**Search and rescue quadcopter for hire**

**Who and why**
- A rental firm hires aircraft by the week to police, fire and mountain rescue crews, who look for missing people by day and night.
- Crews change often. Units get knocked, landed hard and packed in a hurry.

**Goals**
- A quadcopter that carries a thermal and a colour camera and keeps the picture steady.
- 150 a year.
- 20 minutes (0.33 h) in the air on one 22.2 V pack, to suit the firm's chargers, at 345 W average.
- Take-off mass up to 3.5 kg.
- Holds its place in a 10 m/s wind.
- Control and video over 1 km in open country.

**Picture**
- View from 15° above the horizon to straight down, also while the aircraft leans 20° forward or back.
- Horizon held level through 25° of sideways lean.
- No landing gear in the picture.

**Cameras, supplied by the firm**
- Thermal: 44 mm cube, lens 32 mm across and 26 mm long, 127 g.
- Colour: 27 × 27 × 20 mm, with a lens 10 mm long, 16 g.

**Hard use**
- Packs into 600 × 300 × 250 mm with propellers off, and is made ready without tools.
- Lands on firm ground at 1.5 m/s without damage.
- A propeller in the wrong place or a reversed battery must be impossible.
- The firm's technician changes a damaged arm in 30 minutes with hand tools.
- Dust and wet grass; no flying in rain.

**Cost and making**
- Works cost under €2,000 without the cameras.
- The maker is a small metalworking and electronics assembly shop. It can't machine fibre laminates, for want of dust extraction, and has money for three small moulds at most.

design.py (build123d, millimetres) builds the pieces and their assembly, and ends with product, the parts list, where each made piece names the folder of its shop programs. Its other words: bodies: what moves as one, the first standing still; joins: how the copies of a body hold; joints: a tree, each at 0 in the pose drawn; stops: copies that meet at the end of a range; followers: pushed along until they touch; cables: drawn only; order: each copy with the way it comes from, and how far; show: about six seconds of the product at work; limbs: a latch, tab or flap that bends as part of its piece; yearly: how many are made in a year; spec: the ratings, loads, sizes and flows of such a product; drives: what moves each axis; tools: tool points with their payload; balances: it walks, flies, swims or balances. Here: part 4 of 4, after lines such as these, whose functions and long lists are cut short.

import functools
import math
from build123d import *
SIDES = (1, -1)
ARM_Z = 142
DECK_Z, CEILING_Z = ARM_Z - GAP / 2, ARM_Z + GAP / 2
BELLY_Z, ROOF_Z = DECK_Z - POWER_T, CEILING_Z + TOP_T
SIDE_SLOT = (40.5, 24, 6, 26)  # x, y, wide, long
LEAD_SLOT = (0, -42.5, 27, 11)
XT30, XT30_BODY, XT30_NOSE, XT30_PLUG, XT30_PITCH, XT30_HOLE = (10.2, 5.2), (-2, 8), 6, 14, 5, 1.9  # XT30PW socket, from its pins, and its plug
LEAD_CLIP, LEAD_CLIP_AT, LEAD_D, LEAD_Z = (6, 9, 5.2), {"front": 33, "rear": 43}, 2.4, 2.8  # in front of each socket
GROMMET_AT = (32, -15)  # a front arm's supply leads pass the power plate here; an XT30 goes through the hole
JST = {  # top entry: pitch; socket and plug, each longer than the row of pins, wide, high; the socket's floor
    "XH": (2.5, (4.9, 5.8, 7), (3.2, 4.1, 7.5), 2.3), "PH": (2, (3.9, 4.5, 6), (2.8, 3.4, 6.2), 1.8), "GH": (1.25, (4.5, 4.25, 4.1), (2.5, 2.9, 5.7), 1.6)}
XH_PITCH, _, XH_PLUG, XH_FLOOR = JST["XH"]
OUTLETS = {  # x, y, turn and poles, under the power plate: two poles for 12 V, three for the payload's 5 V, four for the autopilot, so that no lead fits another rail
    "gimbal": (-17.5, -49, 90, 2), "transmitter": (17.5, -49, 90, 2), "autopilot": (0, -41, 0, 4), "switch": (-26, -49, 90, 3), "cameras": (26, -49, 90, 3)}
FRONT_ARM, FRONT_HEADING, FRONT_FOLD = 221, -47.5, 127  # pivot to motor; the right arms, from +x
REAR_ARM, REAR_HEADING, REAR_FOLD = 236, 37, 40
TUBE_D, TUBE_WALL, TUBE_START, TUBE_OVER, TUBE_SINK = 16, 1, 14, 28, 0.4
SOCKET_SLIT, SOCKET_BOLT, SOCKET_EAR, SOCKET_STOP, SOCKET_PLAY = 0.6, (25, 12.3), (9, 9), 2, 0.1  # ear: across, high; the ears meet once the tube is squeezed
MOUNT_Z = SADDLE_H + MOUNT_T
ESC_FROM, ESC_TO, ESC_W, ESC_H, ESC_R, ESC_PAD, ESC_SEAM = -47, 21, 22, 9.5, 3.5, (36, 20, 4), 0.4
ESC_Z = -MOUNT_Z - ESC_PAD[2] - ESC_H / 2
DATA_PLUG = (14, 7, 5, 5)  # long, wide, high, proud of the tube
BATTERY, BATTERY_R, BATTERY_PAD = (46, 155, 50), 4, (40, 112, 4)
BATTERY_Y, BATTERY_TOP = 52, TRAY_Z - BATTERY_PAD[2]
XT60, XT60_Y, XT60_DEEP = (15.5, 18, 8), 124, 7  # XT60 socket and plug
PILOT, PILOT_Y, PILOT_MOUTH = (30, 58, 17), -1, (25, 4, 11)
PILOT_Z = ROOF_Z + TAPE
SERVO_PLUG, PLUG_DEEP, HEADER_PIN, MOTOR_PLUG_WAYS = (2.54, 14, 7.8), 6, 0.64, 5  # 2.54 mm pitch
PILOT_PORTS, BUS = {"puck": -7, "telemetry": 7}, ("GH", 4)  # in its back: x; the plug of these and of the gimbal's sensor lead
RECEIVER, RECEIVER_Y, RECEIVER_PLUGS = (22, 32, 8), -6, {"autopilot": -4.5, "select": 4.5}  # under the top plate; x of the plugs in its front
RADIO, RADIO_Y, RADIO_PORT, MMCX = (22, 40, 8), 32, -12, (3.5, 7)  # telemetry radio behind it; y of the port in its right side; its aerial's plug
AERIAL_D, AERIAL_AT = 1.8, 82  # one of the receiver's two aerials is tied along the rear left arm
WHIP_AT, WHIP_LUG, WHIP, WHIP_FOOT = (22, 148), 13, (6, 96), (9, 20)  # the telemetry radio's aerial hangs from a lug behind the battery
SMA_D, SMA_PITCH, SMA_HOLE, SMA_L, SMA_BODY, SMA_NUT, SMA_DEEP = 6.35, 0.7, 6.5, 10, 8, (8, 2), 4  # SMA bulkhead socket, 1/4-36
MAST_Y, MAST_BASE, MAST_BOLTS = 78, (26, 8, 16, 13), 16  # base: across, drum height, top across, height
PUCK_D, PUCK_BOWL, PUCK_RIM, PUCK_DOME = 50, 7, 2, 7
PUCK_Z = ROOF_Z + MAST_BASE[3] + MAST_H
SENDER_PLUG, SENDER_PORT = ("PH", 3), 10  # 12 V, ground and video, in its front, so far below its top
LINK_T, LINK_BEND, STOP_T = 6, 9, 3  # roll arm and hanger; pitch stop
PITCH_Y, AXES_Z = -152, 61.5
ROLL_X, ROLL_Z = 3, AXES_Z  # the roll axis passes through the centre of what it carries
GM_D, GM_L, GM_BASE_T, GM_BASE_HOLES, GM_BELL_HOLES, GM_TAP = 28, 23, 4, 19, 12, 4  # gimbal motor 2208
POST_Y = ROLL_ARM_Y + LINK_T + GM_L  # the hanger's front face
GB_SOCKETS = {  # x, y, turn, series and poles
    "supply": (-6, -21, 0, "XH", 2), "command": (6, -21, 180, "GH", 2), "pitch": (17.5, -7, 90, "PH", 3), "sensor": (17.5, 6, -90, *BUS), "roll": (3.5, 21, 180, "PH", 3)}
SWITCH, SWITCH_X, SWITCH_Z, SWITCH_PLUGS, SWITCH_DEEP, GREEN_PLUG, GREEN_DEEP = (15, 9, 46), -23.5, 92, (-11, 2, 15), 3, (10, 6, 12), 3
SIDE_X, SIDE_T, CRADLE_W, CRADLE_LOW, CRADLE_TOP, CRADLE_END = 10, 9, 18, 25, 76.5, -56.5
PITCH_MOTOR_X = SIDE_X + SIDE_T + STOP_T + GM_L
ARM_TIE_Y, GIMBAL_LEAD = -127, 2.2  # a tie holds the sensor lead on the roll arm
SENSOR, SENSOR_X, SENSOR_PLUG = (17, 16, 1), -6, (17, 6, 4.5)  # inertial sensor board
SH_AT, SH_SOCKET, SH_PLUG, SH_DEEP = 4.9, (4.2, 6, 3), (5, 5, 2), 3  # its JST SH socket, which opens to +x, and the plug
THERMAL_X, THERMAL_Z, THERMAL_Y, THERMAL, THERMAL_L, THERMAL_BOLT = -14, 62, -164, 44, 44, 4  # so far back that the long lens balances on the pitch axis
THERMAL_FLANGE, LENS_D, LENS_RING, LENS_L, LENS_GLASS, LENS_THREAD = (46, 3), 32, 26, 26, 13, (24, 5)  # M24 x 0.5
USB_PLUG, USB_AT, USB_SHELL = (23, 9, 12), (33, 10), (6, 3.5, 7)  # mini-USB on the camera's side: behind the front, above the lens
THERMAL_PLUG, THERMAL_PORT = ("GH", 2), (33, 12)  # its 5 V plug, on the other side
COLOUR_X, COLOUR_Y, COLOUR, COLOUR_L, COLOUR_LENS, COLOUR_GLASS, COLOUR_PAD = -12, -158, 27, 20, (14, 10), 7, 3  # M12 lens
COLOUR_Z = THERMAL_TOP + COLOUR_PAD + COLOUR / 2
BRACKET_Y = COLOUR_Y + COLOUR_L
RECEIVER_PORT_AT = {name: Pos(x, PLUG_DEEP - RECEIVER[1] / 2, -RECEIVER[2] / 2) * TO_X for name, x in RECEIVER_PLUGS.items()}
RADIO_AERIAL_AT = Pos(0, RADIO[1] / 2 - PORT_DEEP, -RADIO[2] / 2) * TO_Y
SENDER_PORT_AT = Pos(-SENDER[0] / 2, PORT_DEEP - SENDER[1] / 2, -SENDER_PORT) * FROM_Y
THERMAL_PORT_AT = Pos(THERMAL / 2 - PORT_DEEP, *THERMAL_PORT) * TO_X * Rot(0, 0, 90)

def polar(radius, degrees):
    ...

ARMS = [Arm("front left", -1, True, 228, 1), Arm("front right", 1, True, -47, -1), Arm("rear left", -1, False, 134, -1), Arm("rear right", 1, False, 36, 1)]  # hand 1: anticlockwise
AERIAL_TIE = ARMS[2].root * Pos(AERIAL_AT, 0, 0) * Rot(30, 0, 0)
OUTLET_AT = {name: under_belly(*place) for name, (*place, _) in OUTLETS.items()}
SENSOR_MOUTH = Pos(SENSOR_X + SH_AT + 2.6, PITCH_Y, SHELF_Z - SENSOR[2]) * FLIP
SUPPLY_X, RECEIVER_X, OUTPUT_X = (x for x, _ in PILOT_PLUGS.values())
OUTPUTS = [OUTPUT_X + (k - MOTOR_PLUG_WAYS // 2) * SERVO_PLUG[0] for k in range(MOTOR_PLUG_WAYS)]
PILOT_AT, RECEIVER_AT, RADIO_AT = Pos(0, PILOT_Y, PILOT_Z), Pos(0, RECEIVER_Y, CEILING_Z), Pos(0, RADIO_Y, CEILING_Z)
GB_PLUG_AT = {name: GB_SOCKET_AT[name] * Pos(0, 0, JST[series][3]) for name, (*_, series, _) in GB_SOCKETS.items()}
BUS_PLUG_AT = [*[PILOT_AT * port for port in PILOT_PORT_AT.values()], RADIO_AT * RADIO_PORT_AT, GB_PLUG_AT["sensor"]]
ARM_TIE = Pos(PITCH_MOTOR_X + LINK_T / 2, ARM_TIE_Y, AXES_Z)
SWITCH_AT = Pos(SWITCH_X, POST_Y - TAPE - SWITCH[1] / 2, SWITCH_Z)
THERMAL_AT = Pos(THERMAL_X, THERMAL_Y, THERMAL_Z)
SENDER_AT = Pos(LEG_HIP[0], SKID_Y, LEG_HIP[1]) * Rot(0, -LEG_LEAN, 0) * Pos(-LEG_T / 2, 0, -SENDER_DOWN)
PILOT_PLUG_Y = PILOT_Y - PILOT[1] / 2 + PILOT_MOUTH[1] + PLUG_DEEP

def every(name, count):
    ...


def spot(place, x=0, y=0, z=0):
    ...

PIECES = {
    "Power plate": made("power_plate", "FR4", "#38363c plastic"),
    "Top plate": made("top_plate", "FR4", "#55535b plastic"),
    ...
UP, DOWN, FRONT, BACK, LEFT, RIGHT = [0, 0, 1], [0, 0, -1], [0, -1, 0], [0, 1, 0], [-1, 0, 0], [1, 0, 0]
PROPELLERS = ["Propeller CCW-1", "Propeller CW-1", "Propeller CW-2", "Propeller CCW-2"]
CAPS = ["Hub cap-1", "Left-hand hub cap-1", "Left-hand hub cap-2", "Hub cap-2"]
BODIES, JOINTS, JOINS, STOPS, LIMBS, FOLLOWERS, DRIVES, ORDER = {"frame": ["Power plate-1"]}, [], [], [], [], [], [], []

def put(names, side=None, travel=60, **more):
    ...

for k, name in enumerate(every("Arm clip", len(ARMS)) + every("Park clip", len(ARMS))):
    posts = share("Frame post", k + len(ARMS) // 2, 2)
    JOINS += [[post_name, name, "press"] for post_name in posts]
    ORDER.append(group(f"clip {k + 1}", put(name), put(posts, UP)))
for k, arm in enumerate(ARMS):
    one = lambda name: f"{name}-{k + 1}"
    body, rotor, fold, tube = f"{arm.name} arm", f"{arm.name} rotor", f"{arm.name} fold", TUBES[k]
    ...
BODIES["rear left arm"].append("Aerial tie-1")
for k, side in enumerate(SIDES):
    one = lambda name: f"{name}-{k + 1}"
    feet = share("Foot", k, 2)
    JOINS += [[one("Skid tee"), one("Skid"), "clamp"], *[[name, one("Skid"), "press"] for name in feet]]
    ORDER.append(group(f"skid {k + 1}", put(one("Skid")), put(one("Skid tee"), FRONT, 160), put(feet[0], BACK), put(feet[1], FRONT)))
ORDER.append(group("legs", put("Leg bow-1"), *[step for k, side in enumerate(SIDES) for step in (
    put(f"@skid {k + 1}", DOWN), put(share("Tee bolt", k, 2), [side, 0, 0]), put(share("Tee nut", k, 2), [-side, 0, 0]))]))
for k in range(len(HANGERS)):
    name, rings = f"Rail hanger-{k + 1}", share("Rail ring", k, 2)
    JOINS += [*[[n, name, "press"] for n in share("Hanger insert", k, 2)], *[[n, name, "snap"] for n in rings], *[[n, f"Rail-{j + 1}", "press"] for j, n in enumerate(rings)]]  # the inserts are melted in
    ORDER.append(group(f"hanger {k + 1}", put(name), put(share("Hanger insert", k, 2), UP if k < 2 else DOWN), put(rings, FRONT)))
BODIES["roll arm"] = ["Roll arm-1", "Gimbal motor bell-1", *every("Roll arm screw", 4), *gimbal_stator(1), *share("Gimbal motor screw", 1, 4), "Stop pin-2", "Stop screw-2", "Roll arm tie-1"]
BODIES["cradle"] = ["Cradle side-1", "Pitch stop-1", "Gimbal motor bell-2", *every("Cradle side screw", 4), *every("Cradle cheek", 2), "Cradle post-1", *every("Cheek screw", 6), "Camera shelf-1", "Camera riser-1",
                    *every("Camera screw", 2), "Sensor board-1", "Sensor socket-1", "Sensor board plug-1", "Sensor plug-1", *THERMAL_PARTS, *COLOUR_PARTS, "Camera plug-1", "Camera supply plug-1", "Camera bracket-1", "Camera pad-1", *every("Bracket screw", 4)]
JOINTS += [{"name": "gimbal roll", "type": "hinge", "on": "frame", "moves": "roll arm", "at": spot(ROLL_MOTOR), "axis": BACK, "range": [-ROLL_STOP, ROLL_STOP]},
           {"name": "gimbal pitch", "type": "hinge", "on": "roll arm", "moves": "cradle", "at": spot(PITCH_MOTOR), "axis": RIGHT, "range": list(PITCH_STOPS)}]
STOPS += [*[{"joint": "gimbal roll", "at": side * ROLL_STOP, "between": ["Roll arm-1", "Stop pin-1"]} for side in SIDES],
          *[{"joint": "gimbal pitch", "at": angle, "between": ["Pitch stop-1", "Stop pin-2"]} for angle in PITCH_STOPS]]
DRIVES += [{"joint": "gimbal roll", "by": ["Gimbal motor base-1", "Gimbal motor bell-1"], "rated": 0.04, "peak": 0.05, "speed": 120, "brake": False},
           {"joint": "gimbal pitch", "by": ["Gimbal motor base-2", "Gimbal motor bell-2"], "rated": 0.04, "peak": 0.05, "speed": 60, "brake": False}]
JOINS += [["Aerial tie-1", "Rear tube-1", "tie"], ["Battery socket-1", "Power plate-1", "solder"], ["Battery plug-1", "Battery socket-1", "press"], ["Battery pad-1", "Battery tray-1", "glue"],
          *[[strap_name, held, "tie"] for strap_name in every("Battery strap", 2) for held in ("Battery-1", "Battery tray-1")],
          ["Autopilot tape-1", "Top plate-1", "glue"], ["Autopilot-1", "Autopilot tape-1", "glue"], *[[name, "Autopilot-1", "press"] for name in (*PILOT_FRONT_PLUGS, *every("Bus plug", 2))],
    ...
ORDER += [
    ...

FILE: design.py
    put("Battery-1", DOWN, 120), put(every("Battery strap", 2), in_place="tied"), put("Battery plug-1", BACK),
    *[put([name, cap_name], UP) for name, cap_name in zip(PROPELLERS, CAPS)],
]

# Supply rails
#   22.2 V (25.2 full), 60 A peak: battery with its protection, XT60 plug, the power plate's planes, an XT30 plug and a 16 AWG pair through each arm to its controller (14 A at full thrust).
#   Each converter has a fuse of its own on those planes, so that a fault in the payload leaves the autopilot running; a divider behind F1 tells the autopilot the pack's voltage.
#   12 V, 3 A: fuse F2 (3.15 A, 2 A drawn at most) and converter U2 on the power plate, to the gimbal board (two motors, 1 A each at their peak torque) and the video transmitter (0.25 A).
#   5 V, 1 A: fuse F1 (1.6 A, 0.3 A drawn) and converter U1, to the autopilot, which feeds the puck, the receiver and the telemetry radio (0.6 A in all).
#   5 V, 1 A: fuse F3 (1.6 A, 0.3 A drawn) and converter U3, to the video switch and both cameras (0.45 A).
# Drives and sensors
#   Servo plugs: brown ground in the low row, red 5 V in the middle, orange signal on top.
#   Rotors: each controller drives its motor by three phase leads and takes its throttle from the autopilot's outputs 1 to 4 (clockwise from the front left), by a three-core lead; it feeds no 5 V back.
#   Gimbal: drivers U2 (roll) and U3 (pitch) on the gimbal board; the sensor board under the cradle closes the loop, by a screened 5 V two-wire bus that it shifts to its own 3.3 V; output 5 sets the pitch, by signal and ground.
#   Video: both cameras, the switch, the transmitter; the receiver's channel 8 sets the switch by the select lead.
#   Autopilot: the receiver's three-core serial lead plugs into its front, the puck and the telemetry radio into its back.
#   Telemetry: a coaxial lead from the radio to the whip under the tail.
#   Stop: the autopilot disarms the controllers; the battery plug is the hard disconnect.
RED, ORANGE, YELLOW, BROWN, WHITE, JET = "#d0392f rubber", "#f08a3c rubber", "#d9a431 rubber", "#5a3524 rubber", "#d5d2d8 rubber", "#1e1d20 rubber"
SERVO_CORES, CORE_D = {-1: BROWN, 0: RED, 1: ORANGE}, 1.2  # by the plug's row


def lead(d, colour, *stations):
    """A cable through (body, point, ...) stations; each inner point takes its direction from its neighbours."""
    points = [(body, Vector(*p)) for body, *run in stations for p in run]
    legs = [(b - a).normalized() for (_, a), (_, b) in zip(points, points[1:])]
    ways = [legs[0], *[(a + b).normalized() for a, b in zip(legs, legs[1:])], legs[-1]]
    return {"d": d, "finish": colour, "through": [[body, [round(v, 2) for v in p], [round(v, 3) for v in w]] for (body, p), w in zip(points, ways)]}


def into_pilot(x, row, end=PILOT_PLUG_Y - SERVO_PLUG[1]):
    """Up through the top plate's slot and back into the autopilot's front."""
    z, y = PILOT_Z + PILOT[2] / 2 + row * SERVO_PLUG[0], LEAD_SLOT[1] - 1.6 * row
    return [(x * 0.8, y + 3, CEILING_Z - 4), (x * 0.8, y, ROOF_Z + 2), (x, y + 2, z - 1.8), (x, end - 2, z), (x, end, z)]


def from_outlet(name, pole):
    """Straight down out of one pole of a plug under the power plate."""
    across = (pole - (OUTLETS[name][3] + 1) / 2) * XH_PITCH
    return [spot(OUTLET_AT[name], across, 0, XH_FLOOR + XH_PLUG[2] + drop) for drop in (0, 2)]


def out_of(place, series, across=0, run=2):
    """Straight out of a JST plug that stands at `place`."""
    return [spot(place, across, 0, JST[series][2][2] + far) for far in (0, run)]


def off_board(name, across=0, run=2):
    return out_of(GB_PLUG_AT[name], GB_SOCKETS[name][3], across, run)


def off_receiver(name, row=0):
    return [spot(RECEIVER_AT * RECEIVER_PORT_AT[name], 0, -SERVO_PLUG[1] - far, row * SERVO_PLUG[0]) for far in (0, 2)]


def round_front_pivot(arm, z):
    """A front arm's lead leaves the socket on the outside of the fold, where folding winds it onto the nose: its stations on the arm, and its first on the frame."""
    turned = lambda degrees: spot(arm.root, *polar(LEAD_SWING, -arm.side * degrees), z)
    return [spot(arm.root, 26, -3 * arm.side, z), spot(arm.root, TUBE_START - SOCKET_STOP, -4.2 * arm.side, z), turned(65), turned(96)], turned(104)


CABLES, LEAD_SWING = [], 9.4  # the open front arms' leads lie so far from the pivot
for k, arm in enumerate(ARMS):
    body, s = f"{arm.name} arm", arm.side
    tip, root = (lambda *p: spot(arm.tip, *p)), (lambda *p: spot(arm.root, *p))
    this_side = lambda *points: [(s * x, y, z) for x, y, z in points]
    out_of_tip = lambda y, inset=0: [tip(x - inset * dx, y, z - inset * dz) for x, z, dx, dz in (
        (ESC_TO, ESC_Z, 0, -1), (27, ESC_Z, 0, -1), (33.5, -18.6, 0.7, -0.7), (36.2, -12.2, 1, 0), (33.5, -5.8, 0.7, 0.7), (27, -3.2, 0, 1), (10, -3.2, 0, 1))]
    for j in range(2):
        lane, pole = s * (2.5 * j - 2.5), s * (j - 0.5)
        plugged = [*[spot(arm.lead_clip, pole * LEAD_D, along, LEAD_Z) for along in (4, -3)], spot(arm.outlet, pole * XT30_PITCH, XT30_BODY[1] + XT30_PLUG, XT30[1] / 2)]
        if arm.front:  # one over the other; the loop between the plates has 21 to spare, and the fold takes 17
            z, bend, (gx, gy) = ARM_Z - 3.7 + 2.5 * j, 8 + 2.5 * j, GROMMET_AT
            on_arm, on_frame = round_front_pivot(arm, z - ARM_Z)
            loop = [(x, y, z) for x, y in ((43, -42.8), (37.8, -42.7), (32.5, -44.6), (27.3, -44.3), (23.2, -40.5), (22.2, -35.5), (24.2, -30))]
            down = [(gx - degrees / 24, gy - 9.2 + along, z - bend + up) for degrees in (90, 45, 0, -45, -90) for along, up in [polar(bend, degrees)]]
            stations = (body, *out_of_tip(lane), root(70, lane, -3.2), root(45, lane - s * j / 2, 1.8 * j - 3.6), *on_arm), ("frame", on_frame, *this_side(*loop, *down, (38.5 - 2 * j, -38, 125 - j)), *plugged)
        else:  # side by side round the nose and down through the window; the fold unwinds them
            window = ([(8.8, 63, 139), (12.5, 56.2, 139), (20, 55.1, 137.5), (27, 57, 133.5), (32.5, 61.5, 128.5), (35.5, 69, 126.2)],
                      [(6.3, 63, 139), (11.2, 54, 139), (20, 52.6, 137.5), (28, 54.7, 133.5), (34.6, 60, 128.5), (37.8, 69, 126.2)])[j]
            stations = (body, *out_of_tip(lane), root(40, lane, -3.2), root(24, lane + s, -3.2), root(12, lane + 4 * s, -3.2), root(0, s * (7.9 + 2.5 * j), -3)), ("frame", *this_side(*window), *plugged)
        CABLES.append(lead(LEAD_D, JET, *stations))
    for row, colour in SERVO_CORES.items():
        lane, inset = (s * 2.5, 1.1) if row < 0 else (s * (1.9 + CORE_D * row), 0)  # the ground lies in the groove under the other two
        x, z = OUTPUTS[(0, 3, 1, 2)[k]], (144.6 if arm.front else 143.3) + 1.3 * row
        if arm.front:  # over the supply leads, with a loop of their own
            on_arm, on_frame = round_front_pivot(arm, z - ARM_Z)
            between = [on_frame, *this_side((43, -37, z), (39, -25, z), (30, -19, z), (21, -24, z), (14.5, -38, z + 2))]
        else:
            on_arm = [root(26, lane, 3 - inset), root(12, lane + s, 3 - inset), root(0, lane + 5.2 * s, 2.5 - inset)]
            between = this_side((7.8, 60.5, z - 0.8), (14.5, 42, z - 0.8), (15.5, 0, z - 0.8), (14.5, -30, z - 1))
        CABLES.append(lead(CORE_D, colour, (body, *out_of_tip(lane, inset), root(60, lane, 3 - inset), *on_arm), ("frame", *between, *into_pilot(x, row))))
    mouth = TUBE_OVER + DATA_PLUG[3]
    CABLES.append(lead(1.4, BROWN, (body, tip(ESC_TO, 0, ESC_Z - 3), tip(28, 0, ESC_Z - 3), tip(35.5, 0, -20.3), tip(39, 0, -11), tip(39.5, 0, -1), tip(38, 0, 2.5), tip(mouth + 1, 0, 4), tip(mouth, 0, 4))))
    for start, reach, wide in ((2.2, -66, 10.5), (0, -61, 10.5), (-2.2, -62, -10.5)):
        y = -s * wide
        CABLES.append(lead(1.8, JET, (body, tip(-12.5, -s * start, MOUNT_Z + 1.8), tip(-23, -s * start, MOUNT_Z + 2), tip(-36, -s * start + y / 6, MOUNT_Z + 6), tip(reach + 10, y * 0.6, 14), tip(reach, y, 0),
                                      tip(reach + 2, y * 0.6, -13), tip(ESC_FROM - 4, -s * start * 2.5, ESC_Z + 0.5), tip(ESC_FROM, -s * start * 2.5, ESC_Z))))
BATTERY_END, PLUG_END, PLUG_Z = BATTERY_Y + BATTERY[1] / 2, XT60_Y + XT60[1], DECK_Z + XT60[2] / 2
for x, colour in ((3.6, RED), (-3.6, JET)):
    CABLES.append(lead(4.4, colour, ("frame", (x, BATTERY_END, 93), (x, BATTERY_END + 4, 93), (x, PLUG_END + 6, 95), (x, PLUG_END + 19, 104), (x, PLUG_END + 23, 117), (x, PLUG_END + 18, 130), (x, PLUG_END + 5, PLUG_Z), (x, PLUG_END, PLUG_Z))))
for row, colour in ((0, RED), (-1, BROWN), (1, YELLOW)):  # the autopilot's supply, up through both plates
    x = row * XH_PITCH
    CABLES.append(lead(1.2, colour, ("frame", *from_outlet("autopilot", 2 - row), (x - 1, -45, 112), (x - 2.5, -51.5, 115), (x - 4, -50.5, 130), (x - 6, -44 - row, 142), *into_pilot(SUPPLY_X, row)[1:])))
SENDER_PINS = [out_of(SENDER_AT * SENDER_PORT_AT, SENDER_PLUG[0], (1 - pole) * JST["PH"][0], 5)[::-1] for pole in range(SENDER_PLUG[1])]
SWITCH_END = SWITCH_X - SWITCH[0] / 2 + SWITCH_DEEP - SERVO_PLUG[1]
SWITCH_Y, USB_END = SWITCH_AT.position.Y, spot(THERMAL_AT, -THERMAL / 2 - USB_PLUG[0] - 4, *USB_AT)
SWITCH_TOP = SWITCH_Z + SWITCH_PLUGS[2]
for j, colour in enumerate((RED, YELLOW)):  # the cameras' supply; it comes in from above, and its loop pays out as the cradle turns
    e = 1.6 * j
    CABLES.append(lead(1.5, colour, ("frame", *from_outlet("cameras", 2 + j), (26 + e, -55.5 - e, 110), (26 + e, -66, 114), (25.5 + e, -82, 123), (25 + e, -93, 130), (23 + e, -102, 132), (17 + e, -107, 128 - e), (9 + e, -107, 120 - e), (10, -107, 111 + e)),
                       ("roll arm", (21 + e, -106, 94), (23 + e, -113.5, 86.5), (23 + e, -121, 94), (20 + e, -124, 109), (20 + e, -134, 112)),
                       ("cradle", (23.5 + e, -130 + e, 83), (19.5 + e / 2, -132.5 + e, 75.5), *out_of(THERMAL_AT * THERMAL_PORT_AT, THERMAL_PLUG[0], e - 0.8, 3)[::-1])))
for j, colour in enumerate((RED, JET)):  # 12 V to the gimbal board and the transmitter, 5 V to the switch
    e = 2 * j - 1
    CABLES.append(lead(1.4, colour, ("frame", *from_outlet("gimbal", 1 + j), (-15.5, -47 - e, 111.5), (-10.5 + e, -45 - e, 111), (-6.5 + e, -47.5 - e / 2, 116.5), *off_board("supply", e * XH_PITCH / 2)[::-1])))
    CABLES.append(lead(1.4, colour, ("frame", *from_outlet("transmitter", 1 + j), (21, -47 - e, 111), (31 + e, -41, 109), (42 + e, -16, 101), *SENDER_PINS[j])))
    CABLES.append(lead(1.4, colour, ("frame", *from_outlet("switch", 2 + j), (-26 + e, -55.5 - e, 111), (-25.5 + e, -63.5, 115), (-24 + e, -67.5, 123.3), (SWITCH_X + 1 + e, -74, 124.4), (SWITCH_X + 1 + e, SWITCH_Y + GREEN_PLUG[1] / 2, 122.8))))
ARM_LEAD = [spot(ARM_TIE, (LINK_T + GIMBAL_LEAD) / 2, along) for along in (3, -3)]
CABLES += [
    # puck, receiver and telemetry radio to the autopilot; the receiver's aerials, one upright and one level
    lead(3, JET, ("frame", (0, MAST_Y - PUCK_D / 2 - 1, PUCK_Z + PUCK_BOWL - 2.8), (0, 48, PUCK_Z + PUCK_BOWL - 3.3), (-2, 41, 182), (-7.5, 44.5, 171), (-13, 64, 169.5), (-28, 80, 167), (-50, 82, 163.5), (-63, 68, 160),
                  (-63, 53, 150), (-48, 44, 146.5), (-29, 48, 146.5), (-19, 48, 150), (-13.5, 43.5, 159), (-8.5, 37.5, 164), *out_of(BUS_PLUG_AT[0], BUS[0])[::-1])),
    *[lead(CORE_D, colour, ("frame", *off_receiver("autopilot", row), (RECEIVER_X + 1 + 1.3 * row, LEAD_SLOT[1] + 3.5 - 1.3 * row, CEILING_Z - 2.5), *into_pilot(RECEIVER_X, row)[1:])) for row, colour in SERVO_CORES.items()],
    lead(2.6, JET, ("frame", *out_of(BUS_PLUG_AT[1], BUS[0]), (15, 45, 165.5), (30, 48, 164), (39, 35, 160), (SIDE_SLOT[0], 23, 153.5), (34, 19, 147.3), (22, 19.8, 148.5), *out_of(BUS_PLUG_AT[2], BUS[0])[::-1])),
    lead(AERIAL_D, JET, ("frame", *[spot(RADIO_AT * RADIO_AERIAL_AT, 0, 0, MMCX[1] + far) for far in (0, 3)], (0, 80, 146), (0, 98, 144), (0, 114, 144), (8, 124, 143), (19, 131, 138),
                         (WHIP_AT[0], WHIP_AT[1] - SMA_BODY - 2, DECK_Z + SMA_BODY / 2), (WHIP_AT[0], WHIP_AT[1] - SMA_BODY, DECK_Z + SMA_BODY / 2))),  # the telemetry radio's whip
    lead(AERIAL_D, "#8a8890 rubber", ("frame", (-RECEIVER[0] / 2, 5, 149), (-14, 6.5, 149), (-18, 14, 149), (-30, 24, 148.5), (-44, 28, 148), (-57, 27, 150), (-65, 26, 156), (-66, 26, 165), (-61, 26, 175))),
    lead(AERIAL_D, JET, ("frame", (-RECEIVER[0] / 2, -3, 149), (-24, -1, 149), (-37, 11, 147.5), (-SIDE_SLOT[0], 22, 153.5), (-40, 36, 158), (-28, 56, 158), (-36, 76, 159)),
         ("rear left arm", spot(ARMS[2].root, 56, -3, 15), *[spot(AERIAL_TIE, along, 0, (TUBE_D + AERIAL_D) / 2 + up) for along, up in ((-12, 1.5), (-3, 0), (3, 0), (25, 0))])),
    # gimbal: pitch command, roll motor, pitch motor, sensor
    *[lead(CORE_D, SERVO_CORES[row], ("frame", *into_pilot(OUTPUTS[4], row)[::-1][:-1], (8 + e, -45.5 - e, 146), (6 + e, -49.5, 133), (6 + e, -49.5, 125), (6 + e, -51.5, 119.5), *off_board("command", -e)[::-1]))
      for row in SIDES for e in [row * JST["GH"][0] / 2]],
    lead(2.2, WHITE, ("frame", *off_board("roll"), (6, -48.5, 72.5), (18, -47, 66), (29, -57, ROLL_Z), (31, -70, ROLL_Z), (24, POST_Y - 2, ROLL_Z), (ROLL_X + GM_D / 2, POST_Y - 2, ROLL_Z))),
    lead(3, "#6d6a70 rubber", ("frame", *off_board("pitch"), (22, -47.5, 104), (33, -46.5, 104), (40, -57, 103), (40, -76, 98)),
         ("roll arm", (47, -112, 80), (46, -129, 85.5), (43, -144.5, 86), (PITCH_MOTOR_X - 2, PITCH_Y, AXES_Z + GM_D / 2))),
    lead(GIMBAL_LEAD, "#6d6a70 rubber", ("frame", *off_board("sensor"), (21, -49.5, 91), (30, -49, 92), (36, -58, 93), (37, -72, 88)),
         ("roll arm", (54, -104, 66), (53, -116, 62), *ARM_LEAD, (54, -142, 58), (55, -150, 46), (54, -146, 34), (48, -142, 27)), ("cradle", (32, PITCH_Y, 23), (SIDE_X + SENSOR_PLUG[0] + 1, PITCH_Y, CRADLE_LOW - SENSOR_PLUG[2] / 2))),
    *[lead(0.8, colour, ("cradle", *[(SIDE_X + along, PITCH_Y + y, CRADLE_LOW - SENSOR_PLUG[2] / 2) for along in (1, 0.5)], *[spot(SENSOR_MOUTH, SH_PLUG[0] - SH_DEEP + along, -y, SH_SOCKET[2] / 2) for along in (0.5, 0)]))
      for y, colour in ((1.5, RED), (0.5, JET), (-0.5, YELLOW), (-1.5, WHITE))],
    # video: thermal camera, colour camera, the select lead, and the line to the transmitter
    lead(3, JET, ("cradle", USB_END, (USB_END[0] - 4, *USB_END[1:]), (-78, -131, 78)),
         ("frame", (-81, -113, 82), (-70, -105, 77), (-54, -106, 67), (-45, -99, 56), (-52, -86, 56), (-59, -81.5, 70), (SWITCH_END - 5, SWITCH_Y, SWITCH_Z + SWITCH_PLUGS[0]), (SWITCH_END, SWITCH_Y, SWITCH_Z + SWITCH_PLUGS[0]))),
    lead(1.8, JET, ("cradle", (COLOUR_X, BRACKET_Y, COLOUR_Z + 8), (COLOUR_X, BRACKET_Y + 3, COLOUR_Z + 8), (-15, -125, 103), (-19, -117.5, 85), (-22, -117, 58), (-30, -117, 50), (-40, -116, 55)),
         ("frame", (-35, -108, 100), (-38, -100, 109), (-46, -91, 109), (-51, -83, 101), (SWITCH_END - 2, SWITCH_Y, SWITCH_Z + SWITCH_PLUGS[1]), (SWITCH_END, SWITCH_Y, SWITCH_Z + SWITCH_PLUGS[1]))),
    lead(1.8, WHITE, ("frame", *off_receiver("select"), (1, -35.5, 146), (3, -45, 141), (1, -50, 133), (-1, -54, 126), (-12, -60, 125), (-30, -58, 123), (-43.5, -67, 121), (-52.5, -77, 116.5), (-50.5, SWITCH_Y, 111),
                      (SWITCH_END - 2, SWITCH_Y, SWITCH_TOP + 1.5), (SWITCH_END, SWITCH_Y, SWITCH_TOP + 1.5))),
    lead(1.4, YELLOW, ("frame", (SWITCH_END, SWITCH_Y, SWITCH_TOP - 1.5), (SWITCH_END - 2, SWITCH_Y, SWITCH_TOP - 1.5), (-50, -76, 105), (-44, -63, 105), (-28, -48, 105), (10, -38, 105), (34, -24, 99), *SENDER_PINS[2])),
]

spin = lambda turns: {f"{arm.name} rotor": 360 * turns for arm in ARMS}
product = {
    "name": "Search and rescue quadcopter",
    "yearly": 150,
    "pieces": PIECES,
    "bodies": BODIES,
    "joins": JOINS,
    "joints": JOINTS,
    "stops": STOPS,
    "limbs": LIMBS,
    "followers": FOLLOWERS,
    "drives": DRIVES,
    "tools": [{"on": "Thermal lens-1", "at": spot(THERMAL_AT, 0, -LENS_L), "payload_kg": 0}],
    "balances": True,
    "cables": CABLES,
    "order": ORDER,
    "show": [
        {"move": {**spin(3), "gimbal pitch": 35}, "seconds": 1, "steady": True},
        {"move": {**spin(6), "gimbal pitch": 90}, "seconds": 1, "steady": True},
        {"move": {**spin(9), "gimbal pitch": 45, "gimbal roll": 25}, "seconds": 1, "steady": True},
        {"move": {**spin(12), "gimbal pitch": 20, "gimbal roll": -25}, "seconds": 1, "steady": True},
        {"move": {**spin(14), "gimbal pitch": 0, "gimbal roll": 0}, "seconds": 1},
        {"move": {"rear left fold": REAR_FOLD, "rear right fold": REAR_FOLD}, "seconds": 0.8},
        {"move": {"front left fold": FRONT_FOLD, "front right fold": FRONT_FOLD}, "seconds": 1.2},
    ],
    "spec": {"grams": 2800,
             "volts": 22.2, "watts": 345, "run_hours": 0.33,
             "loads": [{"on": name, "newtons": 21, "way": UP} for name in every("Motor base", 4)]},  # full thrust
}
